I spent Tuesday with a firm that rents teaching equipment to universities and training courses. They want a small four-wheeled indoor robot that runs ROS, for research and courses in mapping and navigation. We would build 400 a year.

Their units go out every week and come back knocked about. Counter staff with hand tools must be able to change the batteries in five minutes, and replace a damaged wheel or panel without scrapping the body.

What they need:
- Top speed 1 m/s on a flat floor, turning on the spot between desks.
- 5 kg payload for short times.
- Two hours' running; batteries under 100 Wh in all, so that units can fly.
- Rolls over 10 mm cable covers.
- Fits a case compartment 230 mm long, 260 wide and 220 high, with anything that folds put upright. At most 3.2 kg.
- Takes a careless hand's push of 50 N on the camera or on the bodywork over the wheels.
- Works over Wi-Fi.
- Easy to see, because people trip over small robots.

They own a pool of units that we must fit:
- Laser scanner, 77 x 77 x 38.5 mm, 0.19 kg, four M3 threads on a 50 mm square underneath. It scans all round, 28 mm above its base. Its front half must be open, with at most 60 degrees blocked behind.
- Depth camera, 97 x 29.5 x 23 mm, 0.09 kg, two M4 threads 75 mm apart in its back. It looks ahead and mustn't see the robot.
- Computer board, 85 x 56 mm, holes on 58 x 49 mm.

The robot must also notice low things that the scanner looks over, ahead and behind.

Price: they'd sign if it costs us no more than €650 to build, without scanner and camera. I promised the management that tooling stays under €20,000 altogether.

The designer's answer:

**What the floor asks of the wheels**

I start with the weight. At 2.97 kg each of four wheels carries 7.3 N; with the payload it is 7.97 kg x 9.81 / 4 = 19.5 N. The hard cases are the turn on the spot and the 10 mm cable cover.

Two driven wheels and a castor would save two motors. But even a 40 mm castor, let into the floor, meets a 10 mm edge 60 degrees round from its lowest point, and needs a push of 1.7 times its load. If it carries half the weight, the driven pair grips with only 0.8 of the same load. So I drive all four wheels, fixed and unsprung, and turn by running the two sides at different speeds.

The wheels are 84 mm across on a wheelbase of 106 and a track of 196.5. That leaves 81 mm between the 25 mm gearboxes of one side, enough for a battery between the motors. The left and right motors lie in line, each reaching 61 mm inward from its wall, with 30 mm left between them.

In a turn the tyres scrub sideways. With friction 0.8, the share that each motor must push is 106 / √(106² + 196.5²) = 0.475 of the grip: 0.8 x 7.3 N x 0.475 x 42 mm = 0.12 N m empty, and 0.31 N m loaded. I buy 12 V brushed gearmotors, 34:1, with encoders. They are rated at 0.2 N m here and give 0.41 N m just below the current limit of their bridges. The loaded turn is above the rating, so it is for short times, as the brief allows.

At the cable cover a loaded front wheel gets 0.41 N m / 42 mm = 9.8 N along the edge. The rear wheels then need to add only about 4 N each.

1 m/s is 227 rpm. The motor is wound to idle at 330 rpm on 12 V, so 227 rpm takes about 8.3 V unloaded, and about 8.8 V when it drives the robot. Wound for 300 rpm it would give a tenth more torque but need 9.7 V, which a spent pack doesn't have.

**A wheel hung on a 4 mm shaft**

The wheel sits on a brass hub, turned from 12 mm hexagon bar and held on the shaft's flat by a set screw. One M4 screw holds the wheel, so the counter can change it in a minute.

The price is overhang. The tyre's middle is 18.75 mm outside the point where shaft and hub meet. A loaded turn adds 13.8 N sideways at the ground: 19.5 x 18.75 + 13.8 x 42 = 0.95 N m, or about 185 MPa in the D-shaped section. The steel bears that once, but each turn of the wheel reverses it, and the gearbox's bushes will wear. A separate wheel bearing would spare them, at the cost of a second shaft and a coupling on every corner. Full payload is occasional, so I keep the overhang if the shaft's fatigue and the bushes' life, to be worked out before release, allow it.

**Two sensors that mustn't see each other**

The scanner stands on the deck at 103 mm, so it scans at 131 mm. A camera on the deck in front of it would reach 132.5 mm and blind it ahead. The camera therefore goes above the scanner, on a bridge whose legs stand behind it. From the lens, the scanner and the nose lie more than 50 degrees below the line of sight.

Each leg with its rib stands in the sector from about 25 to 38 degrees off the tail. The aerial and the camera's lead hide some 4 or 5 degrees each.

The bridge is 2 mm S355 steel. The same shape in the body's aluminium has little more than half the yield strength. For low things I put four time-of-flight sensors 57 mm above the ground, two ahead and two behind.

**A body that comes apart where it gets hurt**

A moulded shell would look smoother, but I expect its tools to swallow the €20,000 before the wheels have any. I fold the body from 1.5 mm sheet, and the fenders from 2 mm, laser cut and powder coated, which needs no tools of its own. It is 5052 aluminium: there are about 230 cm³ of it, and steel would add 1.2 kg and break the mass limit.

The lower body, two side walls, cover and two fenders are separate, so a dented one is replaced alone. One side wall fits both sides, and so does one fender. The fenders are red, against the tripping. Two carriers for the payload, also one piece for both sides, lie on the deck beside the scanner. They are red too, because they hide part of the fenders.

A galvanised steel tray bridges the battery and carries the boards above the motors. Rims and tyres, 1,600 of each a year, do earn moulds: ABS for the rims, pressed natural rubber for the tyres, with a cut length of firm EPDM tube inside. The sensor housings are printed in nylon powder.

**Power and leads**

Three protected 18650 cells in series give 11.1 V x 3.5 Ah = 39 Wh. They lie above a flush hatch with two screws, with scallops for the fingers. Our own controller board holds the four bridges, a braking resistor and the 5 V supplies, and turns the motors down at about 75 W in all. A second small board carries the rear USB, charging and expansion sockets. A jack takes a 15 V adapter for bench work.

Each kind of supply has its own connector family or size, so a hurried repair can't swap them. The 3.3 V sensors have a six-way size, because the scanner's 5 V plug would fit a five-way one. The metal shell would shut the radio in, so a hinged aerial stands on the cover's rear lip. The leads to the cover lie in loops, so that it lifts 150 mm while still plugged in.

**Building it and opening it again**

Fenders, motors and hubs go on the side walls first, and these slide onto the lower body from the sides. Then come sensors, rear panel, tray with battery holder, controller and computer. The cover goes on with scanner, camera and the aerial's socket already fitted, held by four screws, which hold the carriers too. Wheels, cells, hatch and aerial are last. To change a motor, the staff lift the cover, unplug and unclip the leads, undo the floor screws and the outer sensor screws, and take the side wall off with both its motors.

**Against the brief**

- Case: met, 203 x 233 x 197 of 230 x 260 x 220 mm with the aerial upright.
- Mass: met, 2.97 kg, which leaves 0.23 kg for the stop button.
- Speed: met on paper at 11.1 V, not shown near the end of the pack. At 9.9 V and about 3 A, 0.2 ohm leaves 9.3 V, and the motors need 9.7 x 300 / 330 = 8.8 V. Half a volt to spare is little: the draw at 1 m/s has to be worked out, then tested on a spent pack, with the payload.
- Turning and payload: met for short times, 0.31 of 0.41 N m. Shaft and bushes stay open. Loose, 5 kg could slide onto a foot, so the load lies half in each carrier, under a hook-and-loop strap through the slots in its lips. Two straps come with each robot. A load wider than 44 mm stands on the lips.
- Running time: 39 Wh / 17 W = 2.3 h on paper, but at a steady 1 m/s the motors alone take 4 x 0.5 A x 8.8 V = 18 W. Not shown until the share of driving is worked out; to be tested.
- Air freight: met, 39 Wh of 100.
- Cable covers: enough torque for the front wheels by the sum above, but missed by the rear ones at a square edge with the payload: each then carries 28 N and needs 11 N of push from a front wheel, which grips with only 0.8 x 11 = 9 N. The bridges' current limit must rise; 20 mm under the screw heads; to be tested.
- 50 N on the camera: I estimate that a bridge of 1.5 mm sheet would begin to yield at about 50 N, with no margin. The 2 mm sheet bears at least 50 x 2 / 1.5 = 67 N; the deck under its feet has still to be worked out; to be tested. Missed when the robot stands free, because it tips first: at 29.1 N x 98 / 182 = 16 N from the side, and at 29.1 N x 53 / 182 = 8 N from the front if its wheels don't roll. Standing firm takes a half-width of 50 x 182 / 29.1 = 313 mm; the buyer must say whether it may tip unbroken.
- 50 N over the wheels: met by estimate. A fender of 1.5 mm would bear 62 N above the middle of the tyre, but only about 42 N at its outer edge. The 2 mm sheet bears at least 42 x 2 / 1.5 = 56 N there, and 83 N above the tyre.
- Scanner: met without payload, open ahead and about 35 of 60 degrees blocked behind. A load in a carrier that is over 26 mm high blocks its view there, and one that stands on the lips does so above 16 mm. Can the buyer accept that? Camera view: met without payload, as it sees some 28 degrees down and the robot starts at 50; a load over 50 mm high in front, or over 40 mm on the lips, may show.
- The pool's scanner, camera and computer: met, on their own holes.
- ROS: software for our controller has still to be written and tested.
- Low obstacles: the sensors look level, so how low they see has to be worked out, then tested.
- Wi-Fi range and visibility: to be tested.
- Battery change in five minutes: two screws, to be tested.
- Wheel and panels replaced singly: met.
- Cost and tooling: not costed; quotes against €650 and €20,000 are needed before release. Folded sheet, shared left and right pieces, printed housings and moulds for the wheels only all serve them.

One more weakness: the rear power switch is the only stop, with no emergency button. It needs a latching stop button on top that cuts the motors. Room for it has to be found, on the deck outside the carriers and under it among the leads, and a socket on the controller.

Open points, not yet in the model that follows:
- Before release: stop button, higher current limit.
- For the buyer to answer before then: may it tip, and may a load block the scanner's or camera's view?

design.py (build123d, millimetres) builds the pieces and their assembly, and ends with product, the parts list, where each made piece names the folder of its shop programs. Its other words: bodies: what moves as one, the first standing still; joins: how the copies of a body hold; joints: a tree, each at 0 in the pose drawn; holds_by: the pair that keeps a setting, or hand, or load; couples: gears, screws, belts and cables; rolls: how it runs on the floor; cables: drawn only; order: each copy with the way it comes from, and how far; show: about six seconds of the product at work; along: threaded on before the wire is fixed; carries: the load of its use; yearly: how many are made in a year; spec: the ratings, loads, sizes and flows of such a product; drives: what moves each axis; tools: tool points with their payload; unit: two parts of one bought reducer or screw. Part 1 of 3:

FILE: design.py
"""Four-wheel skid-steer research robot with a lidar and a depth camera.

The nose points to -x, the robot's left side is -y, and the origin lies on the floor between the wheels.
The large folded pieces are drawn in the robot's own frame; their sizes run to the sharp outer corners."""
import math
from functools import cache

from build123d import *


# Running gear
WHEELBASE, WIDTH, WHEEL_D, CLEARANCE = 106, 233, 84, 23
AXLE_X, AXLE_Z = WHEELBASE / 2, WHEEL_D / 2

# Sheet and its holes
T, BEND_R, CORNER_R = 1.5, 1.5, 1.5
THICK = 2  # fenders and camera bracket, which take a hand's push of 50 N
CLEAR_M3, CLEAR_M4, CLINCH_HOLE, STUD_HOLE = 3.4, 4.5, 4.2, 3
LOOSE_M3 = 4  # where a screw's two holes lie two bends apart
GROMMET_HOLE, GROMMET_BORE, GROMMET_D, GROMMET_LIP = 20, 15, 25, 2  # a USB-A plug passes the hole

# Lower body
WALL_X, BODY_Y, BEVEL = 94.5, 75.5, 20
FLOOR_X, FLOOR_Z = WALL_X - BEVEL, CLEARANCE + T
FRONT_WALL_TOP, REAR_WALL_TOP = 81.5, 86
FLOOR_SCREW_X = 65
VENT, VENT_PITCH, VENT_COUNT, VENT_X = (14, 3), 8, 11, -58  # slots in the rear bevel and the floor
HATCH, HATCH_CORNER, HATCH_GAP = (61, 110), 12, 0.5
FINGER_ROOM, FINGER_BLEND = (92, 24), 3  # scallops that let a finger in beside each outer cell
HATCH_PAD = (54, 36, 4)  # the cells squeeze it to 2.7

# Cover
DECK_Z, DECK_X, DECK_Y = 103, 79, 96
NOSE_X, LIP_ANGLE, REAR_LIP = 96.8, 47, 21
NOTCH_Y, NOTCH_X_INNER, NOTCH_X_OUTER = 76, 26.5, 34.5
CHIN_EDGE = [(79, 18, 3), (62, 20, 60), (32, 19, 60), (8, 21.5, 60)]  # from the middle, below the nose, radius
DECK_SCREW_X, FLANGE_SCREW_Y = 67.5, 67
SPARE_HOLES = [(50.5, 0, 6), (20.5, -22.5, 5), (20.5, 22.5, 5)]
CAMERA_GROMMET = (33, 12)
BADGE, BADGE_T, BADGE_DOWN = 13, 1, 12.5

# Payload carriers on the deck, beside the lidar
CARRIER_X, CARRIER_Y, CARRIER_LIP, CARRIER_NOTCH, STRAP_SLOT = 75.5, (48, 95), 12, 3.5, (22, 3)  # the lips stay below the lidar's view

# Side walls
SIDE_Y, SIDE_X, SIDE_TOP = 77.5, WALL_X - T, DECK_Z - T - THICK
SIDE_FLANGE, END_FLANGE, SIDE_TOP_X = 17, 11.5, DECK_X - 1
TOP_FLANGE_X, BOTTOM_FLANGE_X, END_FLANGE_Z = 74, 71, (45.5, 80.5)
STUD_X = 38

# Fenders
FENDER_Y, WING_ANGLE, FLAP_LAND = 78, 12, 1.4
MID_FLAP_EDGE, MID_FLAP_ANGLE, MID_FLAP, MID_FLAP_TIP = ((25, 3), (35, 31)), 32, 18, (11, 21.5)  # edges: x, and down the wing
END_FLAP_EDGE, END_FLAP_ANGLE, END_FLAP, END_FLAP_TIP = ((76.3, 3), (74.5, 30.7)), 36, 21, (14, 20.5)
SKIRT_ANGLE, SKIRT, SKIRT_X = 39, 19.5, (23.5, 11)
SKIRT_RELIEF = 4  # slits at the ends of the skirt's bend keep the flaps off the die

# Wheels, from the middle of the tyre outward
TYRE_W, TYRE_CROWN, TYRE_SHOULDER, TYRE_TREAD, TYRE_WALL = 36.5, 1.4, 3, 2.5, 4
TRACK = WIDTH - TYRE_W
GROOVES, GROOVE_W, GROOVE_DEPTH, GROOVE_SWEEP = 20, 0.9, 1, 24
RING_GROOVES = [(0, 1.2), (-13.7, 0.7), (13.7, 0.7)]  # place, width
RIM_R, RIM_LIP_R, RIM_BORE_R, RIM_W, RIM_LIP = 30, 31.5, 28.2, 35, 1.5
RIM_DISH, RIM_NAVE_R, RIM_SEAT, RIM_WEB = 5, 6.5, 12.75, 2.5  # the screw sits on a nave that rises from the dish
SPOKE_PAIRS, SPOKE_DEPTH, SPOKE_ROOT_R, SPOKE_GAP = 8, 3.8, 11, (4.8, 3.2)  # the gap in a pair: at its root, and at the barrel
WEDGE_R, WEDGE_ANGLE = 14.3, 56  # the window between two pairs
HEX, HEX_SOCKET, HEX_DEPTH, RIM_BOSS_R, DRAFT = 12, 12.1, 5.5, 8.6, 1  # 12 mm model-car wheel hexagon
INSERT_D, INSERT_BORE, INSERT_W = 77, 58.5, 25  # stretched onto the rim; firm, so that the rolling radius holds under the payload
HUB_L, HUB_D, HUB_HEX_L, HUB_CHAMFER = 29, 11, 7, 0.5  # it turns between the heads of the motor's screws
HUB_BORE_L, HUB_THREAD_L, HUB_CORE_D, SET_SCREW_AT = 9.2, 11, 3.3, 4.5  # the end of the bore stops it on the shaft
HUB_Y = TRACK / 2 + RIM_SEAT - RIM_WEB - HUB_L

# Gearmotors: 25 mm format, 4 mm D shaft, two M3 on 17
GEARBOX_D, GEARBOX_L, CAN_D, CAN_L, GEAR_RATIO = 25, 21, 24.4, 31, 34.014
BOSS_D, BOSS_L, SHAFT_D, SHAFT_L, SHAFT_FLAT, MOTOR_SCREW_PITCH = 7, 2.5, 4, 12.5, 3.5, 17
ARMATURE_D, ARMATURE_L, SPINDLE_D, ENCODER_AT, ENCODER_DISC = 15, 20, 2, 55, (14, 3.5)
MOTOR_Y = SIDE_Y - T

# Distance sensors
SENSOR_Y, SENSOR_Z, SENSOR_SCREW_PITCH = 50.7, 57.2, 37.6
SENSOR_WINDOW, SENSOR_NOSE, SENSOR_PROUD = (29.8, 8.4), (29.2, 7.8), 0.5
FUNNEL_MOUTH, FUNNEL_THROAT, FUNNEL_BLEND = (11.5, 6.4), (5.4, 3), 2.5
SENSOR_BOARD, SENSOR_DEPTH, SENSOR_POCKET = (45.5, 10), 4, (26, 7, 1.5)

# Lidar
LIDAR_X, LIDAR_SIZE, LIDAR_H, LIDAR_CORNER = -19, 77, 38.5, (35.8, 23)
LIDAR_BASE_H, LIDAR_RIM_H, LIDAR_RIM_T, LIDAR_SHOULDER = 18.3, 21.3, 2.4, 2.2
CAP_D, CAP_DOME, CAP_WALL, CAP_SCREW_PITCH = 69.5, 1.8, 1.5, 55
LIDAR_PANEL, LIDAR_PANEL_Z, LIDAR_PANEL_GROOVE = (30, 9.5), 9.6, 0.8
LIDAR_SCREW_PITCH, LIDAR_WELL, LIDAR_POST_D = 50, (27, 7), 10

# Depth camera
CAMERA_X, CAMERA_TOP, CAMERA_W, CAMERA_H, CAMERA_DEPTH = -17, 197, 97, 29.5, 23
CAMERA_R, CAMERA_BEZEL, CAMERA_BODY, CAMERA_SINK = 4.5, 1, 14.5, (83, 21)
CAMERA_SEAM_AT, CAMERA_SEAM = 3, 0.4  # between the front frame and the body
LENS_UP, LENS_D, STEREO_BASE, PROJECTOR, PROJECTOR_Y = 4.5, 8.5, 75, (18.5, 11), -19
CAMERA_SCREW_PITCH, CAMERA_USB = 75, (8, -12)
CAMERA_Z, CAMERA_BACK = CAMERA_TOP - CAMERA_H / 2, CAMERA_X + CAMERA_DEPTH
ANGLED_PLUG_D, ANGLED_PLUG_L, ANGLED_PLUG_DROP = 10, 34, 6.5

HEEL, BRACKET_SLOPE, LEG_SPLAY = (62.2, 46.6, 111.5), 56.3, 12.4
LEG_TOP_Z, RIB_W, RIB_NOOK = 172.5, 9, 4
BACK_SLOPE, BACK_HALF, BACK_Z, BRACKET_NECK = 45, 29, (165, 188), 2  # the plate between the ribs
LEG_OUTLINE = [(9, LEG_TOP_Z, 1), (9, 168, 1), (15.5, 167.5, 2), (34.5, 139.5, 3), (29, 119, 3), (37, 107)]  # x, z, radius
LEG_WINDOW = [(40.5, 132.5, 1.5), (37.3, 120.3, 1.5), (43.2, 112.4, 1.5), (53.7, 112.4, 1.5)]
LEG_WINDOW_Z = (117.5, 137.5)  # where the window runs through the bend
FOOT_X, FOOT_W, FOOT_NUTS, FOOT_NUT_IN = (37, 58), 13, (5, 16.5), 8.2
EAR_Y, EAR_Z = 42, (171, 188.5)

# Antenna on an RP-SMA socket, 1/4-36
ANTENNA_Y, ANTENNA_DOWN, ANTENNA_HOLE, SMA_D = -52, 9, 6.5, 6.35
KNUCKLE_AT, ANTENNA_BASE_D, ANTENNA_TONGUE, KNUCKLE_PIN = 22.5, 9.6, 4, 2.4
WHIP_L, WHIP_D, WHIP_TIP_D, WHIP_RINGS, WHIP_SLOT = 59, 8.8, 7, (10, 13), 7

# Electronics tray, cells and boards
TRAY_X, TRAY_Y, TRAY_TOP, TRAY_LEG_X, TRAY_FOOT = (-70, 58), 58.5, 58.3, 39, 14
TRAY_SCREW_X, TRAY_SCREW_Y, TRAY_GROMMET = 34, 50, (-18, 41.5)
HOLDER, HOLDER_FLOOR, HOLDER_WALL, HOLDER_DROP, HOLDER_NOTCH = (61, 81, 26), 2.5, 1.5, 5, (36, 16)
SADDLE_H, SADDLE_W, SADDLE_Y = 5, 2, 21  # two ribs keep the cells off the holder's floor, so that its leaves can be long
HOLDER_SCREWS, HOLDER_LUG = [(x, y) for x in (-34.5, 34.5) for y in (-26, 26)], (13, 9)
LUG_SLOT, LUG_LEAD_IN = (5.4, 4.8), 0.5  # each points at the holder's middle: 0.3 a side round its post, and 0.6 the way the nylon swells
CELL_D, CELL_L, CELL_PITCH = 18.6, 69, 19.6  # 18650, 4 longer for its protection circuit and button; makes run from 68.5 to 70
BOARD_POST, HOLDER_POST, REAR_SPACER, SPACER_D = 8, 12, 8, 6
PCB_T, PCB_CORNER, PCB_HOLE = 1.6, 2, 3.2
BOARD_Z, HOLDER_Z = TRAY_TOP - T + BOARD_POST, TRAY_TOP - HOLDER_DROP
CELL_Z = HOLDER_Z - HOLDER_FLOOR - SADDLE_H - CELL_D / 2
CONTROLLER, CONTROLLER_X = (68, 118), -52
CONTROLLER_HOLES = [(x, side * y) for x, y in ((-12, 29), (28.5, 35)) for side in (-1, 1)]
COMPUTER, COMPUTER_CORNER = (85, 56), (40, -53.5)  # Raspberry Pi outline, holes on 58 x 49
COMPUTER_HOLES = [(u, v) for u in (3.5, 61.5) for v in (3.5, 52.5)]
USB_FACE, USB_PORTS, USB_SHELL = 87, [(v, z) for v in (29, 47) for z in (5.6, 14.1)], (12, 4.5, 9)  # USB type A
USB_STACK = (17.5, 14.5, 16)
POWER_PORT, HDMI_PORTS, SERIAL_PORT, GPIO_AT, GPIO_PITCH = 11.2, (25.8, 39.2), (32.5, 3.5), (32.5, 52.5), 2.54
COOLER, COOLER_AT, COOLER_PINS, CHIP_H = (63.5, 42.5, 10), (32.5, 28), [(3.5, 9.5), (61.5, 46.5)], 2
IMU, IMU_AT, IMU_HOLES = (20, 22), (31, 45), [(-6.5, -5), (6.5, 5)]

# Rear panel
REAR_BOARD, REAR_BOARD_AT = (92, 28), (20, 78.5)
REAR_BOARD_HOLES = [(-32, -0.5), (-18, -10), (11, -0.5), (40, -4)]  # a spacer stands within 20 of each socket and button
REAR_USB, REAR_USB_SIZE = [(20, -4), (30.5, -4)], (5.7, 13.1, 10)
USB_LEGS, USB_LEG_SLOT = [(1.3, -6.6, 0), (1.3, 6.6, 0), (-2.9, 0, 90)], (2.3, 1.3)  # of the sockets' shells: x, y, angle
EXPANSION, EXPANSION_SIZE = (-10.5, -0.5), (33, 9, 9)  # 2 x 10 box header, 2.54 pitch
BUTTONS, BUTTON_D, BUTTON_H, LAMPS, LAMP_D = [(-41, 0), (-41, -9.5)], 3.5, 11, [(-32.5, -10), (-26, -10)], 3
SWITCH_AT, SWITCH_CUT, SWITCH_RIM, SWITCH_DEPTH, SWITCH_TILT = (-11, 54), (19.2, 13), (21, 15, 2), 12.5, 10
SWITCH_GUARD = (1, 6)  # cheeks beside the rocker, 1 higher than it, take a bump
JACK_AT, JACK_D, JACK_FLATS, JACK_L = (13, 54), 12, 11, 14  # 5.5 x 2.5 barrel socket
SWITCH_TABS, SWITCH_TAB_L, JACK_TAGS, JACK_TAG_L, JACK_NUT = (0, 7), 7.5, (0, 4), 4.5, (14, 4.3)
VIDEO_AT, VIDEO_CUT, VIDEO_SCREW_PITCH, VIDEO_DEPTH = (-46.5, 75), (16, 7), 27, 15  # HDMI type A
VIDEO_MOUTH, VIDEO_REACH, VIDEO_PROUD = (14, 4.6), 7, 0.5  # the shell stands out of the wall as the USB sockets do, so a plug's body clears it
PANEL_PLAY = 0.8

# Keyed connectors: length, width, height of the socket, height with its plug. Each kind of supply has a family or a size of its own
CONNECTORS = {
    "SH3": (5, 2.9, 4.25, 6.3), "GH3": (7, 4.25, 4.05, 7.3), "GH5": (9.5, 4.25, 4.05, 7.3), "GH6": (10.75, 4.25, 4.05, 7.3), "GH12": (18.25, 4.25, 4.05, 7.3),
    "XH2": (7.4, 5.75, 7, 9.8), "XH4": (12.4, 5.75, 7, 9.8), "XH6": (17.4, 5.75, 7, 9.8), "VH2": (7.9, 8.5, 9.4, 16.5),
    "XT30": (10.2, 5.2, 10.7, 18), "NV2": (10.1, 8.5, 9.4, 17), "MF2": (9.65, 5.8, 9.9, 17.6), "MF4": (15.65, 5.8, 9.9, 17.6)}
POLE_PITCH = {"VH2": 3.96, "XT30": 5, "NV2": 5, "MF2": 3}
PIN_HOLES = {"VH2": (1.7, 0.55), "NV2": (1.7, 0.55), "XT30": (1.8, 0)}  # of the thick pins: diameter, and offset from the socket's middle
SOCKET_WALL, GRIP = 0.7, 0.04  # GRIP: by which a socket is narrower than its plug
CONTROLLER_SOCKETS = {  # kind, x, y, angle
    "motor front left": ("XH6", -29.5, -20, 270), "motor front right": ("XH6", -29.5, 20, 270),
    "motor rear left": ("XH6", 29.5, -20, 90), "motor rear right": ("XH6", 29.5, 20, 90),
    "sensor front left": ("GH6", -27, -54.8, 0), "sensor front right": ("GH6", -27, 54.8, 180),
    "sensor rear left": ("GH6", -15.5, -54.8, 0), "sensor rear right": ("GH6", -15.5, 54.8, 180),
    "inertial unit": ("GH6", -29.5, 0, 270), "panel A": ("GH12", 30, 0, 270), "panel B": ("GH12", 22, 0, 270), "serial": ("GH3", 9, -17, 0),
    "lidar": ("XH2", -4, -55, 0), "camera": ("XH2", 5, -55, 0), "panel supply": ("XH2", 14, -55, 0), "computer": ("NV2", 28, -51, 0),
    "switch": ("VH2", 2, 53, 180), "DC input": ("MF2", 14, 54.5, 180), "battery": ("XT30", 27, 54.5, 0)}
REAR_SOCKETS = {  # on the board's inner face
    "panel A": ("GH12", -35, 9.5, 0), "panel B": ("GH12", -14.5, 9.5, 0), "balance": ("XH4", 3, 9.5, 0), "supply": ("XH2", 15, 9.5, 0), "USB": ("GH5", 30, 9.5, 0)}
CHARGE_SOCKET, CHARGE_LATCH = ("MF4", -3, -10.2, 0), 2.5  # the charger's plug stands 8 out of the wall; its thumb latch has room below

# Cable clips on the side walls
CLIP, CLIP_OPENING, CLIP_WALL, CLIP_STRAP = 16, (13, 4), 1, 8
CLIPS = [(-22, -1, 62.5), (22, -1, 62.5), (-22, 1, 62.5), (22, 1, 62.5), (36, 1, 79)]  # x, side, z

# The antenna's lead, and the clip that grips it beside its U.FL plug
COAX_D, COAX_L, COAX_CLIP, COAX_JAWS = 1.4, 400, 10, (6, 0.8)
COAX_UP = CLIP_WALL + COAX_D / 2

# Standard fasteners
PAN_HEADS = {2.5: (5, 2.1), 3: (5.6, 2.4), 4: (8, 3.1)}  # ISO 7045
WASHER = (7, 0.5)  # ISO 7089 M3
LOCK_NUT = (5.5, 2.4, 4)  # ISO 10511 M3: across the flats, their height, whole height

UP = (Align.CENTER, Align.CENTER, Align.MIN)
DOWN = (Align.CENTER, Align.CENTER, Align.MAX)
SIDES = (-1, 1)


def tan(degrees):
    return math.tan(math.radians(degrees))


def cos(degrees):
    return math.cos(math.radians(degrees))


def both_sides(half):
    """An outline from its half at +u."""
    return [*half, *[(-p[0], *p[1:]) for p in reversed(half)]]


def outline(plane, points):
    """A polygon on a plane; a third number rounds that corner."""
    with BuildSketch(plane) as shape:
        Polygon(*[p[:2] for p in points], align=None)
        for p in points:
            if len(p) > 2:
                fillet(shape.vertices().sort_by_distance((*p[:2], 0))[0], p[2])
    return shape.sketch


def plate(plane, points, t=T):
    """A face of a sheet piece; the metal lies behind the plane."""
    extrude(outline(plane, points), amount=t, dir=-plane.z_dir)


def pierce(plane, places, size, corner=0, t=T):
    """Round holes (size: a diameter) or windows (size: two lengths) through a face of a sheet piece."""
    with BuildSketch(plane) as holes:
        with Locations(*places):
            if not isinstance(size, tuple):
                Circle(size / 2)
            elif corner:
                RectangleRounded(*size, corner)
            else:
                Rectangle(*size)
    extrude(holes.sketch, amount=t, dir=-plane.z_dir, mode=Mode.SUBTRACT)


def hinged(face, a, b, angle):
    """The plane of a flange on the edge a to b of a face, which lies to the edge's right: x along the edge, y down the flange."""
    start = face.from_local_coords(a)
    along = (face.from_local_coords(b) - start).normalized()
    return Plane(start, x_dir=along, z_dir=face.z_dir.rotate(Axis((0, 0, 0), along), -angle))


def fold(face, a, b, angle, points, spans=None, relief=False, t=T):
    """A flange with its bend. spans: the stretches of the edge that are bent."""
    flange, length, outer = hinged(face, a, b, angle), math.dist(a, b), BEND_R + t
    plate(flange, points, t)
    setback, out = outer * tan(angle / 2), face.z_dir.cross(flange.x_dir)
    section = Plane(flange.origin - out * setback - face.z_dir * outer, x_dir=face.z_dir, z_dir=-flange.x_dir)
    wedge = [(0, 0), *[polar(r, a) for r, a in ((outer + T, 0), ((outer + T) / cos(angle / 2), angle / 2), (outer + T, angle))]]
    extrude(outline(section, wedge), amount=length, dir=flange.x_dir, mode=Mode.SUBTRACT)
    for start, end in spans or [(0, length)]:
        with BuildSketch(section.offset(-start)) as arc:
            Circle(outer)
            Circle(BEND_R, mode=Mode.SUBTRACT)
            Polygon(*wedge, align=None, mode=Mode.INTERSECT)
        extrude(arc.sketch, amount=end - start, dir=flange.x_dir)
    if relief:
        with BuildSketch(Plane(flange.origin, x_dir=flange.x_dir, z_dir=face.z_dir)) as slots:
            with Locations((-T / 2, 0), (length + T / 2, 0)):
                SlotOverall(2 * (setback + T), T, rotation=90)
        extrude(slots.sketch, amount=t, dir=-face.z_dir, mode=Mode.SUBTRACT)
    return flange


def polar(r, degrees):
    return r * cos(degrees), r * cos(90 - degrees)


def beside(a, b, distance):
    """The line from a to b, moved to its right."""
    x, y, _ = (Vector(b) - Vector(a)).normalized() * distance
    return [(p[0] + y, p[1] - x) for p in (a, b)]


def tab(length, height, corner=CORNER_R):
    """The outline of a square flange."""
    return [(0, 0), (length, 0), (length, height, corner), (0, height, corner)]


def on(plane, points):
    """Points of the robot's frame, on a plane."""
    return [tuple(plane.to_local_coords(Vector(p)))[:2] for p in points]


def turned(points):
    """A body of revolution about z from its half section."""
    revolve(outline(Plane.XZ, points), Axis.Z)


def rear_panel(u, v):
    """From the rear board to the rear wall."""
    return REAR_BOARD_AT[0] + u, REAR_BOARD_AT[1] + v


def with_play(size):
    return size[0] + PANEL_PLAY, size[1] + PANEL_PLAY


DECK = Plane.XY.offset(DECK_Z)
FRONT_WALL, REAR_WALL = Plane((-WALL_X, 0, 0), x_dir=(0, -1, 0), z_dir=(-1, 0, 0)), Plane.YZ.offset(WALL_X)
UNDERSIDE = Plane((0, 0, CLEARANCE), x_dir=(1, 0, 0), z_dir=(0, 0, -1))
FRONT_LIP = hinged(DECK, (-DECK_X, -DECK_Y), (-DECK_X, DECK_Y), LIP_ANGLE)
BACK_LIP = hinged(DECK, (DECK_X, DECK_Y), (DECK_X, -DECK_Y), LIP_ANGLE)
SIDE = Plane.XZ.offset(SIDE_Y)
TRAY = Plane.XY.offset(TRAY_TOP)
CONTROLLER_PLACE = Location((CONTROLLER_X, 0, BOARD_Z))
COMPUTER_PLACE = Location((*COMPUTER_CORNER, BOARD_Z), (0, 0, 90))

FLOOR_SCREWS = [(i * FLOOR_SCREW_X, j * FLANGE_SCREW_Y) for j in SIDES for i in SIDES]
DECK_SCREWS = [(i * DECK_SCREW_X, j * FLANGE_SCREW_Y) for j in SIDES for i in SIDES]
STUDS = [(i * STUD_X, j * FLANGE_SCREW_Y) for j in SIDES for i in SIDES]
TRAY_SCREWS = [(i * TRAY_SCREW_X, j * TRAY_SCREW_Y) for j in SIDES for i in SIDES]
HATCH_SCREWS = [(0, j * TRAY_SCREW_Y) for j in SIDES]
LIDAR_SCREWS = [(LIDAR_X + i * LIDAR_SCREW_PITCH / 2, j * LIDAR_SCREW_PITCH / 2) for j in SIDES for i in SIDES]
SENSOR_SCREWS = [(j * SENSOR_Y + i * SENSOR_SCREW_PITCH / 2, SENSOR_Z) for j in SIDES for i in SIDES]
VIDEO_SCREWS = [(VIDEO_AT[0] + i * VIDEO_SCREW_PITCH / 2, VIDEO_AT[1]) for i in SIDES]
CONTROLLER_POSTS = [(CONTROLLER_X + x, y) for x, y in CONTROLLER_HOLES]
SMALL_POSTS = [(COMPUTER_CORNER[0] - v, COMPUTER_CORNER[1] + u) for u, v in COMPUTER_HOLES] + [(IMU_AT[0] + x, IMU_AT[1] + y) for x, y in IMU_HOLES]


def leg_point(x, z, side, inward=0):
    """A point on the outer face of a leg of the bracket, or inward of it."""
    return Vector(x + inward * cos(90 - LEG_SPLAY), side * (HEEL[1] + (x - HEEL[0]) * tan(LEG_SPLAY) - inward * cos(LEG_SPLAY)), z)


def slope_point(z, side):
    """The corner between a leg of the bracket and its rib."""
    return leg_point(HEEL[0] - (z - HEEL[2]) / tan(BRACKET_SLOPE), z, side)


FOOT_SCREWS = [tuple(leg_point(FOOT_X[0] + d * cos(LEG_SPLAY), 0, j, FOOT_NUT_IN))[:2] for j in SIDES for d in FOOT_NUTS]


# ---- Made pieces: sheet


def hatch_outline(plane, less=0):
    """The opening under the cells with its two finger scallops, less a gap."""
    with BuildSketch(plane) as shape:
        RectangleRounded(*[v - 2 * less for v in HATCH], HATCH_CORNER - less)
        SlotOverall(*[v - 2 * less for v in FINGER_ROOM])
        fillet([shape.vertices().sort_by_distance((i * HATCH[0] / 2, j * FINGER_ROOM[1] / 2, 0))[0] for i in SIDES for j in SIDES], FINGER_BLEND + less)
    return shape.sketch


def make_lower_body():
    with BuildPart() as body:
        plate(UNDERSIDE, both_sides([(FLOOR_X, -BODY_Y), (FLOOR_X, BODY_Y)]))
        width, slope = 2 * BODY_Y, BEVEL / cos(45)
        for end, top in ((-1, FRONT_WALL_TOP), (1, REAR_WALL_TOP)):
            bevel = fold(UNDERSIDE, (end * FLOOR_X, end * BODY_Y), (end * FLOOR_X, -end * BODY_Y), 45, [(0, 0), (width, 0), (width, slope), (0, slope)])
            fold(bevel, (0, slope), (width, slope), 45, tab(width, top - CLEARANCE - BEVEL))
        vents = [(k - (VENT_COUNT - 1) / 2) * VENT_PITCH for k in range(VENT_COUNT)]
        pierce(bevel, [(BODY_Y + y, slope / 2) for y in vents], VENT[::-1], VENT[1] / 2 - 0.1)
        pierce(UNDERSIDE, [(VENT_X, y) for y in vents], VENT, VENT[1] / 2 - 0.1)
        extrude(hatch_outline(UNDERSIDE), amount=-T, mode=Mode.SUBTRACT)
        pierce(UNDERSIDE, FLOOR_SCREWS, CLEAR_M3)
        pierce(UNDERSIDE, TRAY_SCREWS, LOOSE_M3)
        for wall in (FRONT_WALL, REAR_WALL):
            pierce(wall, [(j * SENSOR_Y, SENSOR_Z) for j in SIDES], SENSOR_WINDOW)
            pierce(wall, SENSOR_SCREWS, CLEAR_M3)
        # the rear panel
        pierce(REAR_WALL, [rear_panel(*p) for p in REAR_BOARD_HOLES], CLEAR_M3)
        pierce(REAR_WALL, [rear_panel(*p) for p in REAR_USB], with_play(REAR_USB_SIZE), 0.5)
        pierce(REAR_WALL, [rear_panel(*EXPANSION)], with_play(EXPANSION_SIZE), 0.5)
        kind, u, v, _ = CHARGE_SOCKET
        pierce(REAR_WALL, [rear_panel(u, v - CHARGE_LATCH / 2)], with_play((CONNECTORS[kind][0], CONNECTORS[kind][1] + CHARGE_LATCH)), 0.5)
        pierce(REAR_WALL, [rear_panel(*p) for p in BUTTONS], BUTTON_D + PANEL_PLAY)
        pierce(REAR_WALL, [rear_panel(*p) for p in LAMPS], LAMP_D + PANEL_PLAY)
        pierce(REAR_WALL, [SWITCH_AT], SWITCH_CUT)
        pierce(REAR_WALL, [VIDEO_AT], VIDEO_CUT, 1)
        pierce(REAR_WALL, VIDEO_SCREWS, CLEAR_M3)
        with BuildSketch(REAR_WALL):
            with Locations(JACK_AT):
                Circle(JACK_D / 2 + 0.1)
                Rectangle(2 * JACK_D, JACK_FLATS + 0.2, mode=Mode.INTERSECT)
        extrude(amount=-T, mode=Mode.SUBTRACT)
    return body.part


def make_side_wall():
    """The left wall; the right one is the same piece, turned round."""
    low, high = END_FLANGE_Z
    with BuildPart() as wall:
        plate(SIDE, both_sides([(FLOOR_X + T, FLOOR_Z), (SIDE_X, CLEARANCE + BEVEL - T), (SIDE_X, SIDE_TOP - (SIDE_X - SIDE_TOP_X) * tan(LIP_ANGLE)), (SIDE_TOP_X, SIDE_TOP)]))
        top = fold(SIDE, (-TOP_FLANGE_X, SIDE_TOP), (TOP_FLANGE_X, SIDE_TOP), 90, tab(2 * TOP_FLANGE_X, SIDE_FLANGE), relief=True)
        pierce(top, on(top, [(*p, 0) for p in DECK_SCREWS[:2]]), CLINCH_HOLE)
        pierce(top, on(top, [(*p, 0) for p in STUDS[:2]]), CLEAR_M3)
        bottom = fold(SIDE, (BOTTOM_FLANGE_X, FLOOR_Z), (-BOTTOM_FLANGE_X, FLOOR_Z), 90, tab(2 * BOTTOM_FLANGE_X, SIDE_FLANGE), relief=True)
        pierce(bottom, on(bottom, [(*p, 0) for p in FLOOR_SCREWS[:2]]), CLINCH_HOLE)
        for a, b in (((-SIDE_X, low), (-SIDE_X, high)), ((SIDE_X, high), (SIDE_X, low))):
            end = fold(SIDE, a, b, 90, tab(high - low, END_FLANGE), relief=True)
            pierce(end, on(end, [(0, *SENSOR_SCREWS[0])]), LOOSE_M3)
        pierce(SIDE, [(i * AXLE_X, AXLE_Z) for i in SIDES], BOSS_D + 0.2)
        pierce(SIDE, [(i * AXLE_X + k * MOTOR_SCREW_PITCH / 2, AXLE_Z) for i in SIDES for k in SIDES], CLEAR_M3)
    return wall.part


def make_cover():
    width, lip = 2 * DECK_Y, (NOSE_X - DECK_X) / cos(LIP_ANGLE)
    edge = [(NOTCH_X_INNER, NOTCH_Y, 1), (NOTCH_X_OUTER, DECK_Y, 1), (DECK_X, DECK_Y)]
    with BuildPart() as cover:
        plate(DECK, both_sides(edge + [(p[0], -p[1], *p[2:]) for p in reversed(edge)]))
        fold(DECK, (-DECK_X, -DECK_Y), (-DECK_X, DECK_Y), LIP_ANGLE, [(0, 0), (width, 0), (width, lip), (0, lip)])
        fold(FRONT_LIP, (0, lip), (width, lip), 90 - LIP_ANGLE, [(DECK_Y + p[0], *p[1:]) for p in both_sides([(DECK_Y, 0), (DECK_Y, T), *CHIN_EDGE])])
        fold(DECK, (DECK_X, DECK_Y), (DECK_X, -DECK_Y), LIP_ANGLE, tab(width, REAR_LIP))
        pierce(BACK_LIP, [(DECK_Y - ANTENNA_Y, ANTENNA_DOWN)], ANTENNA_HOLE)
        pierce(DECK, DECK_SCREWS + LIDAR_SCREWS, CLEAR_M3)
        pierce(DECK, FOOT_SCREWS, LOOSE_M3)
        pierce(DECK, [(LIDAR_X, 0), CAMERA_GROMMET], GROMMET_HOLE)
        for x, y, d in SPARE_HOLES:
            pierce(DECK, [(x, y)], d)
    return cover.part


def make_carrier():
    """The left payload carrier, a tray with slots for a strap; the right one is the same piece, turned round."""
    x, (near, far), notch = CARRIER_X, CARRIER_Y, CARRIER_NOTCH
    base, end = Plane((0, 0, DECK_Z), x_dir=(1, 0, 0), z_dir=(0, 0, -1)), x - notch
    with BuildPart() as carrier:
        plate(base, both_sides([(end, near), (end, near + notch), (x, near + notch), (x, far - notch), (end, far - notch), (end, far)]))
        for a, b in (((x, far - notch), (x, near + notch)), ((-x, near + notch), (-x, far - notch))):
            fold(base, a, b, 90, tab(math.dist(a, b), CARRIER_LIP))
        for a, b in (((-end, far), (end, far)), ((end, near), (-end, near))):
            lip = fold(base, a, b, 90, tab(2 * end, CARRIER_LIP))
            pierce(lip, [(end, CARRIER_LIP - 1.5 * STRAP_SLOT[1])], STRAP_SLOT, STRAP_SLOT[1] / 2 - 0.1)
        pierce(base, on(base, [(*p, DECK_Z) for p in DECK_SCREWS[:2]]), CLEAR_M3)
    return carrier.part


FENDER_TOP = Plane.XY.offset(DECK_Z - T)


def make_fender():
    """The left fender: a strip under the deck, a skirt in the cover's notch, and a wing with two flaps over each tyre."""
    mid_in, mid_out = beside(*MID_FLAP_EDGE, FLAP_LAND)
    end_in, end_out = beside(*END_FLAP_EDGE, -FLAP_LAND)
    (near, _), (far, _), (root, tip) = mid_in, end_in, SKIRT_X
    with BuildPart() as fender:
        plate(FENDER_TOP, both_sides([(far, -FENDER_Y), (far, SIDE_FLANGE - SIDE_Y, CORNER_R)]), THICK)
        fold(FENDER_TOP, (root, -FENDER_Y), (-root, -FENDER_Y), SKIRT_ANGLE, [(root + p[0], *p[1:]) for p in both_sides([(root, 0), (root, T), (tip, SKIRT, CORNER_R)])],
             spans=[(SKIRT_RELIEF, 2 * root - SKIRT_RELIEF)], t=THICK)
        pierce(FENDER_TOP, [(i * (root + near) / 2, -FENDER_Y) for i in SIDES], (near - root, 3 * T), 0.8, THICK)  # bend reliefs
        for end in SIDES:
            start = far if end > 0 else -near

            def on_wing(points):
                return [(start - end * x, v) for x, v in points]

            wing = fold(FENDER_TOP, (start, -FENDER_Y), (start - far + near, -FENDER_Y), WING_ANGLE,
                        on_wing([(near, 0), mid_in, *MID_FLAP_EDGE, mid_out, end_out, *END_FLAP_EDGE[::-1], end_in, (far, 0)]), t=THICK)
            for edge, angle, reach, tips, way in ((MID_FLAP_EDGE, MID_FLAP_ANGLE, MID_FLAP, MID_FLAP_TIP, -end), (END_FLAP_EDGE, END_FLAP_ANGLE, END_FLAP, END_FLAP_TIP, end)):
                length = math.dist(*edge)
                flap = [(0, 0), (length, 0), (length, T), (tips[1], reach, CORNER_R), (tips[0], reach, CORNER_R), (0, T)]
                fold(wing, *on_wing(edge)[::way], angle, [(p[0] if way > 0 else length - p[0], *p[1:]) for p in flap], t=THICK)
        pierce(FENDER_TOP, DECK_SCREWS[:2], CLEAR_M3, t=THICK)
        pierce(FENDER_TOP, STUDS[:2], STUD_HOLE, t=THICK)
    return fender.part


RIDGE_Z = HEEL[2] + (HEEL[0] - CAMERA_BACK) * tan(BRACKET_SLOPE)
BRACKET_BACK = Plane((CAMERA_BACK, 0, RIDGE_Z), x_dir=(0, 1, 0), z_dir=(cos(90 - BACK_SLOPE), 0, cos(BACK_SLOPE)))


def shoulder(side):
    """The ends of the corner between the bracket's back and a rib; it aims at the end of the ridge."""
    ridge, (low, high) = slope_point(RIDGE_Z, side), (RIDGE_Z - z for z in BACK_Z)
    corner = Vector(CAMERA_BACK + low / tan(BACK_SLOPE), side * BACK_HALF, BACK_Z[0])
    return [corner, ridge + (corner - ridge) * (high / low)]


def make_camera_bracket():
    """A sloping back whose top is folded down behind the camera; at each side a slanted rib, a windowed leg and a foot."""
    back, land = BRACKET_BACK, 3 * T
    edge = on(back, shoulder(1))
    lower, upper = beside(*edge, -BRACKET_NECK)
    half = upper[0]
    with BuildPart() as bracket:
        plate(back, both_sides([(half, 0), (*upper, 0.7), *edge[::-1], lower]), THICK)
        for side in SIDES:
            (bottom, top), heel, crown = shoulder(side), slope_point(HEEL[2], side), slope_point(LEG_TOP_Z, side)
            a, b = on(back, [bottom, top][::-side])
            angle = back.z_dir.get_angle((heel - bottom).cross(top - bottom) * side)
            rib = hinged(back, a, b, angle)
            outer, inward = rib.y_dir * T, rib.z_dir.cross(crown - heel).normalized() * side
            *root, nook, head, tail, toe = on(rib, [bottom + outer, bottom, top, top + outer, crown + inward * RIB_NOOK, crown, heel, heel + inward * RIB_W])
            fold(back, a, b, angle, [*root, (*nook, 0.4 * RIB_NOOK), head, tail, (*toe, CORNER_R)], t=THICK)
            a, b = on(rib, [heel, crown][::-side])
            angle = rib.z_dir.get_angle(leg_point(0, 0, side, -1) - leg_point(0, 0, side))
            leg = hinged(rib, a, b, angle)

            def on_leg(points):
                return [(*on(leg, [leg_point(*p[:2], side)])[0], *p[2:]) for p in points]

            low, high, start, end = [u for u, _ in on(leg, [slope_point(z, side) for z in (*LEG_WINDOW_Z, HEEL[2], LEG_TOP_Z)])]
            sole = [(x, DECK_Z) for x in FOOT_X]
            front = on_leg([*LEG_OUTLINE, *sole, (FOOT_X[1], LEG_OUTLINE[-1][1])])
            fold(rib, a, b, angle, [(start, land), (start, 0), (end, 0), (end, land), *front], spans=[sorted((start, low)), sorted((high, end))], t=THICK)
            window = [(low, land), (low, T / 2), (high, T / 2), (high, land), *on_leg(LEG_WINDOW)]
            extrude(outline(leg, window), amount=THICK, dir=-leg.z_dir, mode=Mode.SUBTRACT)
            foot = fold(leg, *on_leg(sole)[::side], 90, tab(math.dist(*on_leg(sole)), FOOT_W), t=THICK)
            pierce(foot, on(foot, [(*p, 0) for p in FOOT_SCREWS if p[1] * side > 0]), CLINCH_HOLE, t=THICK)
        hem, drop = (RIDGE_Z - z for z in EAR_Z)
        ears = both_sides([(half, 0), (half, drop + THICK, 0.7), (half + THICK, drop + THICK, 0.7), (half + THICK, drop, 0.7), (EAR_Y, drop, 2), (EAR_Y, hem, 2)])
        seat = fold(back, (-half, 0), (half, 0), 90 + BACK_SLOPE, [(half + p[0], *p[1:]) for p in ears], t=THICK)
        pierce(seat, on(seat, [(0, j * CAMERA_SCREW_PITCH / 2, CAMERA_Z) for j in SIDES]), CLEAR_M4, t=THICK)
    return bracket.part


def make_tray():
    """A steel bridge over the cells that carries the boards and shields them from the motors."""
    height, length = TRAY_TOP - FLOOR_Z, 2 * TRAY_LEG_X
    with BuildPart() as tray:
        plate(TRAY, [(x, y, CORNER_R) for x, y in zip((*TRAY_X, *TRAY_X[::-1]), (-TRAY_Y, -TRAY_Y, TRAY_Y, TRAY_Y))])
        for side in SIDES:
            leg = fold(TRAY, (-side * TRAY_LEG_X, side * TRAY_Y), (side * TRAY_LEG_X, side * TRAY_Y), 90, [(0, 0), (length, 0), (length, height), (0, height)], relief=True)
            foot = fold(leg, (0, height), (length, height), 90, tab(length, TRAY_FOOT))
            pierce(foot, on(foot, [(*p, 0) for p in TRAY_SCREWS + HATCH_SCREWS if p[1] * side > 0]), CLINCH_HOLE)
        pierce(leg, on(leg, [(TRAY_GROMMET[0], 0, TRAY_GROMMET[1])]), GROMMET_HOLE)
        pierce(TRAY, CONTROLLER_POSTS + SMALL_POSTS + HOLDER_SCREWS, CLINCH_HOLE)
    return tray.part


def make_hatch():
    with BuildPart() as hatch:
        extrude(hatch_outline(Plane.XY, HATCH_GAP), amount=T)
        with Locations(*HATCH_SCREWS):
            Hole(LOOSE_M3 / 2)
    return hatch.part


def make_hatch_pad():
    with BuildPart() as pad:
        with BuildSketch():
            RectangleRounded(*HATCH_PAD[:2], 3)
        extrude(amount=HATCH_PAD[2])
    return pad.part


def make_badge():
    with BuildPart() as badge:
        with BuildSketch():
            RectangleRounded(BADGE, BADGE, 0.8)
        extrude(amount=BADGE_T)
    return badge.part


# ---- Made pieces: wheels


def tyre_section(less=0):
    """The crowned tread between its shoulders, less a depth."""
    r, half = WHEEL_D / 2 - less, TYRE_W / 2
    return (r - TYRE_CROWN, -half), (r, 0), (r - TYRE_CROWN, half)


@cache
def tyre_room():
    """The hollow of the tyre, open toward the rim."""
    r, half = WHEEL_D / 2 - TYRE_TREAD, TYRE_W / 2 - TYRE_WALL
    with BuildPart() as room:
        with BuildSketch(Plane.XZ) as section:
            with BuildLine():
                crown = ThreePointArc((r - 1, -half), (r, 0), (r - 1, half))
                Polyline(crown @ 1, (RIM_R - 1, half), (RIM_R - 1, -half), crown @ 0)
            make_face()
            fillet(section.vertices().sort_by(Axis.X)[-2:], TYRE_SHOULDER)
        revolve(axis=Axis.Z)
    return room.part


@cache
def tyre_outside():
    """The tyre with its tread, before it is hollowed."""
    seat, lip, r = RIM_W / 2 - RIM_LIP, RIM_LIP_R + 0.1, WHEEL_D / 2
    with BuildPart() as skin:
        with BuildSketch(Plane.XZ):
            with BuildLine():
                floor = tyre_section(GROOVE_DEPTH)
                ThreePointArc(*floor)
                Polyline(floor[2], (r + 1, TYRE_W / 2), (r + 1, -TYRE_W / 2), floor[0])
            make_face()
        revolve(axis=Axis.Z)
    with BuildPart() as grooves:
        for side in SIDES:  # the two halves of the tread are staggered
            with BuildSketch(Plane.YZ.rotated((0, 0, side * 90 / GROOVES)).offset(RIM_R)):
                shoulder, lead = side * RING_GROOVES[2][0], -GROOVE_SWEEP / 2
                with BuildLine():
                    sweep_line = ThreePointArc((lead, shoulder), (0, side * 7), (-lead, side * 2.4))
                SlotArc(sweep_line, GROOVE_W)
                with Locations((lead, side * TYRE_W / 2)):
                    Rectangle(GROOVE_W + 0.1, TYRE_W - 2 * abs(shoulder))
            extrude(amount=r - RIM_R + 0.5)
        add(skin.part, mode=Mode.INTERSECT)
    with BuildPart() as tyre:
        with BuildSketch(Plane.XZ) as section:
            with BuildLine():
                tread = tyre_section()
                ThreePointArc(*tread)
                wall = [(r - 2 * TYRE_SHOULDER, TYRE_W / 2), (lip, RIM_W / 2), (lip, seat), (RIM_R, seat)]
                Polyline(tread[2], *wall, *[(x, -z) for x, z in reversed(wall)], tread[0])
            make_face()
            fillet(section.vertices().sort_by(Axis.X)[-2:], TYRE_SHOULDER)
            for z, width in RING_GROOVES:
                with Locations((r - TYRE_CROWN * (2 * z / TYRE_W) ** 2, z)):
                    Rectangle(2 * GROOVE_DEPTH + 0.4, width, mode=Mode.SUBTRACT)
        revolve(axis=Axis.Z)
        with PolarLocations(0, GROOVES):
            add(grooves.part, mode=Mode.SUBTRACT)
    return tyre.part


@cache
def make_tyre():
    with BuildPart() as tyre:
        add(tyre_outside())
        add(tyre_room(), mode=Mode.SUBTRACT)
    return tyre.part


def make_tyre_insert():
    with BuildPart() as insert:
        Cylinder(INSERT_D / 2, INSERT_W)
        Hole(INSERT_BORE / 2)
    return insert.part


RIM_FACE = [(CLEAR_M4 / 2, RIM_SEAT), (RIM_NAVE_R - 0.5, RIM_SEAT), (RIM_NAVE_R, RIM_W / 2 - 0.8 - RIM_DISH), (RIM_BORE_R - 0.2, RIM_W / 2 - 0.8), (RIM_BORE_R, RIM_W / 2)]


@cache
def make_rim():
    half, seat = RIM_W / 2, RIM_W / 2 - RIM_LIP
    (dish_r, dish_z), (edge_r, edge_z) = RIM_FACE[2:4]
    floor, boss_z = RIM_SEAT - RIM_WEB, RIM_SEAT - RIM_WEB - HEX_DEPTH
    under = dish_z - SPOKE_DEPTH + RIM_DISH * (RIM_BOSS_R - dish_r) / (edge_r - dish_r)
    with BuildPart() as rim:
        turned([*RIM_FACE[:4], (edge_r + 1, edge_z), (edge_r + 1, edge_z - SPOKE_DEPTH), (edge_r, edge_z - SPOKE_DEPTH), (RIM_BOSS_R, under), (RIM_BOSS_R - 0.2, boss_z), (CLEAR_M4 / 2, boss_z)])
        # a tapered slot inside each pair of spokes and a wedge between two pairs, opening toward the inside of the wheel
        root, tip = (gap / 2 for gap in SPOKE_GAP)
        slot = [(SPOKE_ROOT_R, root, 1.8), (SPOKE_ROOT_R, -root, 1.8), (RIM_R, -tip), (RIM_R, tip)]
        wedge = [(WEDGE_R, 0, 0.8), *[(RIM_R, j * (RIM_R - WEDGE_R) * tan(WEDGE_ANGLE / 2)) for j in SIDES]]
        for k, window in enumerate([slot, wedge] * SPOKE_PAIRS):
            extrude(outline(Plane.XY.offset(half).rotated((0, 0, k * 180 / SPOKE_PAIRS)), window), amount=half - under, dir=(0, 0, -1), taper=-DRAFT, mode=Mode.SUBTRACT)
        with BuildSketch(Plane.XY.offset(floor)) as socket:
            RegularPolygon(HEX_SOCKET / 2, 6, major_radius=False)
        extrude(socket.sketch, amount=HEX_DEPTH + 1, dir=(0, 0, -1), taper=-DRAFT / 2, mode=Mode.SUBTRACT)
        turned([*RIM_FACE[3:], (RIM_LIP_R, half), (RIM_LIP_R, seat), (RIM_R, seat), (RIM_R, -seat), (RIM_LIP_R, -seat), (RIM_LIP_R, -half), (edge_r + RIM_W * tan(DRAFT * 0.7), -half)])
    return rim.part


def make_hub():
    """z = 0 is the end toward the motor."""
    c, r, bore = HUB_CHAMFER, HUB_D / 2, SHAFT_D / 2
    with BuildPart() as hub:
        with BuildSketch():
            RegularPolygon(HEX / 2, 6, major_radius=False)
        extrude(amount=HUB_L)
        corner = HEX / 2 + 1.5
        revolve(outline(Plane.XZ, [(bore + c, 0), (r - c, 0), (r, c), (r, HUB_L - HUB_HEX_L), (corner, HUB_L - HUB_HEX_L), (corner, HUB_L - corner + r), (r, HUB_L),
                                   (bore + c, HUB_L), (bore, HUB_L - c), (bore, HUB_L - HUB_THREAD_L), (HUB_CORE_D / 2, HUB_L - HUB_THREAD_L), (HUB_CORE_D / 2, HUB_BORE_L), (bore, HUB_BORE_L), (bore, c)]), Axis.Z, mode=Mode.INTERSECT)
        with Locations(Location((0, 0, SET_SCREW_AT), (0, 90, 0))):
            Cylinder(1.5, HUB_D, align=UP, mode=Mode.SUBTRACT)  # M3 set screw, on the shaft's flat
    return hub.part


# ---- Made pieces: sensor housing and boards


def make_sensor_housing():
    """z = 0 is the inside of the wall; the ear at +x is stepped over the side wall's flange."""
    face, (length, width, depth) = T + SENSOR_PROUD, SENSOR_POCKET
    with BuildPart() as housing:
        with BuildSketch():
            RectangleRounded(*SENSOR_BOARD, PCB_CORNER)
        extrude(amount=-SENSOR_DEPTH)
        with Locations((SENSOR_NOSE[0] / 2, 0, 0)):
            Box(SENSOR_BOARD[0], SENSOR_BOARD[1], T, align=(Align.MIN, Align.CENTER, Align.MAX), mode=Mode.SUBTRACT)
        Box(*SENSOR_NOSE, face, align=UP)
        with Locations((0, 0, -SENSOR_DEPTH)):
            Box(length, width, depth, align=UP, mode=Mode.SUBTRACT)
        for z, size in ((face, FUNNEL_MOUTH), (depth - SENSOR_DEPTH, FUNNEL_THROAT)):
            with BuildSketch(Plane.XY.offset(z)):
                Rectangle(*size)
        loft(mode=Mode.SUBTRACT)
        fillet(housing.faces().sort_by(Axis.Z)[-1].inner_wires()[0].edges().filter_by(Axis.Y), FUNNEL_BLEND)
        with GridLocations(SENSOR_SCREW_PITCH, 0, 2, 1):
            Hole(CLEAR_M3 / 2)
    return housing.part


def bare_board(size, holes, hole=PCB_HOLE):
    with BuildPart() as board:
        with BuildSketch():
            RectangleRounded(*size, PCB_CORNER)
            with Locations(*holes):
                Circle(hole / 2, mode=Mode.SUBTRACT)
        extrude(amount=PCB_T)
    return board.part


SENSOR_BOARD_HOLES = [(i * SENSOR_SCREW_PITCH / 2, 0) for i in SIDES]


def make_controller_board():
    with BuildPart() as board:
        add(bare_board(CONTROLLER, CONTROLLER_HOLES))
        for kind, x, y, angle in CONTROLLER_SOCKETS.values():
            if kind in PIN_HOLES:
                d, offset = PIN_HOLES[kind]
                with Locations(*[Location((x, y), angle) * Location((k * POLE_PITCH[kind] / 2, offset)) for k in SIDES]):
                    Hole(d / 2)
    return board.part


def make_rear_board():
    with BuildPart() as board:
        add(bare_board(REAR_BOARD, REAR_BOARD_HOLES))
        with BuildSketch():
            with Locations(*REAR_USB):
                with Locations(*[Location(p, angle) for *p, angle in USB_LEGS]):
                    SlotOverall(*USB_LEG_SLOT)
        extrude(amount=PCB_T, mode=Mode.SUBTRACT)
    return board.part


def make_sensor_board():
    return bare_board(SENSOR_BOARD, SENSOR_BOARD_HOLES)

# ---- Bought: fasteners


@cache
def make_pan_screw(d, length):
    head, high = PAN_HEADS[d]
    with BuildPart() as screw:
        turned([(0, -length), (0.38 * d, -length), (d / 2, 0.12 * d - length), (d / 2, 0), (head / 2, 0), (head / 2, high, 0.55 * high), (0, high)])
        with Locations(*[Location((0, 0, high), (0, 0, a)) for a in (0, 90)]):
            Box(0.55 * head, 0.14 * head, 0.6 * high, align=DOWN, mode=Mode.SUBTRACT)
    return screw.part


def make_holder_screw():
    with BuildPart() as screw:  # M3 x 6; its captive washer spans the lug's slot
        with Locations((0, 0, WASHER[1])):
            add(make_pan_screw(3, 6))
        Cylinder(WASHER[0] / 2, WASHER[1], align=UP)
    return screw.part


def hex_socket(across, depth, z=0):
    with BuildSketch(Plane.XY.offset(z)) as socket:
        RegularPolygon(across / 2, 6, major_radius=False)
    extrude(socket.sketch, amount=-depth, mode=Mode.SUBTRACT)


def hexagon(across, z, height):
    with BuildSketch(Plane.XY.offset(z)) as flats:
        RegularPolygon(across / 2, 6, major_radius=False)
    extrude(flats.sketch, amount=height)


def make_camera_screw():
    with BuildPart() as screw:  # ISO 7380 M4 x 6
        turned([(0, -6), (1.55, -6), (2, -5.5), (2, 0), (3.8, 0), (3.8, 0.4), (2.9, 1.5), (1.6, 2.2), (0, 2.2)])
        hex_socket(2.5, 1.3, 2.2)
    return screw.part


def make_set_screw():
    with BuildPart() as screw:  # ISO 4026 M3 x 4
        turned([(0, -4), (1.1, -4), (1.5, -3.6), (1.5, 0), (0, 0)])
        hex_socket(1.5, 1.5)
    return screw.part


def make_nut(d, across, height):
    with BuildPart() as nut:
        hexagon(across, 0, height)
        Hole(d / 2)
    return nut.part


def make_lock_nut():
    across, flats, height = LOCK_NUT
    with BuildPart() as nut:
        hexagon(across, 0, flats)
        turned([(0, flats), (2.6, flats), (2.6, height - 0.4), (2.2, height), (0, height)])
        Hole(1.5)
    return nut.part


def make_clinch_nut():
    with BuildPart() as nut:
        turned([(1.5, -0.9), (CLINCH_HOLE / 2, -0.9), (CLINCH_HOLE / 2, 0), (3.15, 0), (3.15, 1.5), (1.5, 1.5)])
    return nut.part


def make_standoff(d, length, outside=CLINCH_HOLE):
    with BuildPart() as post:
        Cylinder(outside / 2, length, align=UP)
        Hole(d / 2)
    return post.part


def make_stud():
    with BuildPart() as stud:  # flush head, M3 x 8
        turned([(0, 0), (1.5, 0), (1.5, 7.64), (1.15, 8), (0, 8)])
    return stud.part


def make_grommet():
    r, groove, lip = GROMMET_D / 2, GROMMET_HOLE / 2, GROMMET_LIP
    with BuildPart() as grommet:
        turned([(GROMMET_BORE / 2, lip, 0.4), (r, lip, 0.8), (r, 0), (groove, 0), (groove, -T), (r, -T), (r, -T - lip, 0.8), (GROMMET_BORE / 2, -T - lip, 0.4)])
    return grommet.part


def make_cable_clip():
    """z = 0 is its sticky back; the leads run along x, under a strap that latches shut."""
    width, height = CLIP_OPENING
    with BuildPart() as clip:
        Box(CLIP, CLIP, CLIP_WALL, align=UP)
        Box(CLIP_STRAP, width + 2 * CLIP_WALL, height + 2 * CLIP_WALL, align=UP)
        with Locations((0, 0, CLIP_WALL)):
            Box(CLIP_STRAP, width, height, align=UP, mode=Mode.SUBTRACT)
    return clip.part


def make_coax_clip():
    """z = 0 is its sticky back; the lead runs along x, pressed in between two jaws."""
    with BuildPart() as clip:
        Box(COAX_CLIP, COAX_CLIP, CLIP_WALL, align=UP)
        with BuildSketch(Plane.YZ):
            with Locations((0, COAX_UP)):
                Circle(COAX_D / 2 + COAX_JAWS[1])
                Circle(COAX_D / 2, mode=Mode.SUBTRACT)
                Rectangle(COAX_D - 0.4, 2 * COAX_D, align=(Align.CENTER, Align.MIN), mode=Mode.SUBTRACT)
        extrude(amount=COAX_JAWS[0] / 2, both=True)
    return clip.part


# ---- Bought: gearmotor, z = 0 at its mounting face

PINION_AT, SHAFT_IN = 14.3, 14  # depth of the motor's pinion and of the output shaft in the gearbox


def make_gearbox():
    with BuildPart() as gearbox:
        Cylinder(GEARBOX_D / 2, GEARBOX_L, align=DOWN)
        Cylinder(BOSS_D / 2, BOSS_L, align=UP)
        chamfer(gearbox.edges().filter_by(GeomType.CIRCLE).filter_by_position(Axis.Z, BOSS_L, BOSS_L), 0.3)
        Hole(SHAFT_D / 2 + 0.02)
        with GridLocations(MOTOR_SCREW_PITCH, 0, 2, 1):
            Cylinder(1.5, 6, align=DOWN, mode=Mode.SUBTRACT)
    return gearbox.part


def make_motor_can():
    with BuildPart() as can:
        with Locations((0, 0, -GEARBOX_L)):
            Cylinder(CAN_D / 2, CAN_L, align=DOWN)
        fillet(can.edges().filter_by(GeomType.CIRCLE), 0.8)
        with Locations((0, 0, -GEARBOX_L - CAN_L / 2)):
            Cylinder(ARMATURE_D / 2 + 0.4, ARMATURE_L + 4, mode=Mode.SUBTRACT)
        Hole(SPINDLE_D / 2 + 0.03)
    return can.part


MOTOR_OUTLET = (9.8, 0, -ENCODER_AT - 4)


def make_encoder():
    """The Hall board on the motor's end cap, with the outlet of the six wires."""
    with BuildPart() as encoder:
        with Locations((0, 0, -GEARBOX_L - CAN_L)):
            Cylinder(CAN_D / 2 - 3, ENCODER_AT - GEARBOX_L - CAN_L, align=DOWN)
        with Locations((0, 0, -ENCODER_AT)):
            Cylinder(CAN_D / 2, 1.2, align=DOWN)
            with PolarLocations(ENCODER_DISC[0] / 2 + 1.5, 2, 135, 180):
                Box(1.5, 4, 5.5, align=DOWN)
        with Locations(MOTOR_OUTLET):
            Box(3.6, 8, 4, align=UP)
        Hole(SPINDLE_D)
    return encoder.part


def make_motor_rotor():
    """Pinion, armature and the encoder's magnet disc on one spindle."""
    r, core, disc = SPINDLE_D / 2, GEARBOX_L + (CAN_L - ARMATURE_L) / 2, ENCODER_AT + 2.5
    with BuildPart() as rotor:
        with Locations((0, 0, -PINION_AT)):
            Cylinder(r, disc + ENCODER_DISC[1] - PINION_AT, align=DOWN)
            Cylinder(SHAFT_D / 2 - 0.1, 4, align=DOWN)
        with Locations((0, 0, -core)):
            Cylinder(ARMATURE_D / 2, ARMATURE_L, align=DOWN)
            with PolarLocations(ARMATURE_D / 2, 3):
                Box(5, 1.5, ARMATURE_L, align=DOWN, mode=Mode.SUBTRACT)
        with Locations((0, 0, -disc)):
            Cylinder(ENCODER_DISC[0] / 2, ENCODER_DISC[1], align=DOWN)
    return rotor.part


def make_motor_shaft():
    r = SHAFT_D / 2 - 0.015
    with BuildPart() as shaft:
        turned([(0, -SHAFT_IN), (r, -SHAFT_IN), (r, SHAFT_L - 0.4), (r - 0.4, SHAFT_L), (0, SHAFT_L)])
        with Locations((SHAFT_FLAT - SHAFT_D / 2, 0, BOSS_L + 1)):
            Box(SHAFT_D, SHAFT_D, SHAFT_L, align=(Align.MIN, Align.CENTER, Align.MIN), mode=Mode.SUBTRACT)
    return shaft.part


# ---- Bought: connectors


def plug_body(kind, height, less=0):
    """What enters a socket, with its key rib."""
    length, width = (v - 2 * SOCKET_WALL for v in CONNECTORS[kind][:2])
    with BuildPart() as body:
        Box(length - less, width, height, align=UP)
        with Locations((0, -width / 2, 0)):
            Box(length / 3, 2 * SOCKET_WALL, height, align=UP)
    return body.part


@cache
def make_socket(kind):
    length, width, height, _ = CONNECTORS[kind]
    with BuildPart() as socket:
        Box(length, width, height, align=UP)
        with Locations((0, 0, 1)):
            add(plug_body(kind, height, GRIP), mode=Mode.SUBTRACT)
    return socket.part


@cache
def make_plug(kind):
    length, width, height, top = CONNECTORS[kind]
    with BuildPart() as plug:
        with Locations((0, 0, 1)):
            add(plug_body(kind, top - 1))
        with Locations((0, 0, top)):
            Box(length, width, 1, align=DOWN)
    return plug.part


USB_PLUG, VIDEO_PLUG, VIDEO_SHELL, POWER_PLUG, POWER_SHELL = (15, 8, 20), (10, 6, 13), (6, 2.4, 5), (11, 6, 16), (8.3, 2.4, 6.5)  # the power plug is USB type C
AERIAL_PORT = Location((0, USB_PLUG[1] / 2, USB_PLUG[2] - 4), (-90, 0, 0))  # the U.FL socket on the Wi-Fi adapter


def make_usb_plug(body=USB_PLUG, shell=USB_SHELL):
    """z = 0 is the face of the port."""
    with BuildPart() as plug:
        Box(*body, align=UP)
        fillet(plug.edges().filter_by(Axis.Z), 1.5)
        Box(*shell, align=DOWN)
    return plug.part


def make_lidar_adapter():
    with BuildPart() as adapter:
        add(make_usb_plug())
        with Locations((0, 0, USB_PLUG[2] - 3)):
            add(plug_body("GH5", 3, GRIP), mode=Mode.SUBTRACT)
    return adapter.part


def make_wifi_adapter():
    with BuildPart() as adapter:
        add(make_usb_plug())
        with Locations(AERIAL_PORT):
            Cylinder(1, 2, align=UP)
    return adapter.part


def make_camera_plug():
    """An angled USB-C plug; z = 0 is the camera's underside."""
    with BuildPart() as plug:
        with Locations(Location((0, -7, -ANGLED_PLUG_DROP), (-90, 0, 0))):
            Cylinder(ANGLED_PLUG_D / 2, ANGLED_PLUG_L, align=UP)
        chamfer(plug.edges().filter_by(GeomType.CIRCLE), 0.6)
        with BuildSketch():
            SlotOverall(12, 6, rotation=90)
        extrude(amount=-ANGLED_PLUG_DROP)
        with BuildSketch():
            SlotOverall(8.3, 2.5, rotation=90)
        extrude(amount=6.5)
    return plug.part


def make_usb_socket():
    with BuildPart() as socket:
        Box(*REAR_USB_SIZE, align=UP)
        with Locations((0, 0, REAR_USB_SIZE[2])):
            Box(USB_SHELL[1] + 0.5, USB_SHELL[0] + 0.5, 8.6, align=DOWN, mode=Mode.SUBTRACT)
        with Locations((1, 0, 0)):
            Box(1.8, 11, REAR_USB_SIZE[2] - 0.5, align=UP)
    return socket.part
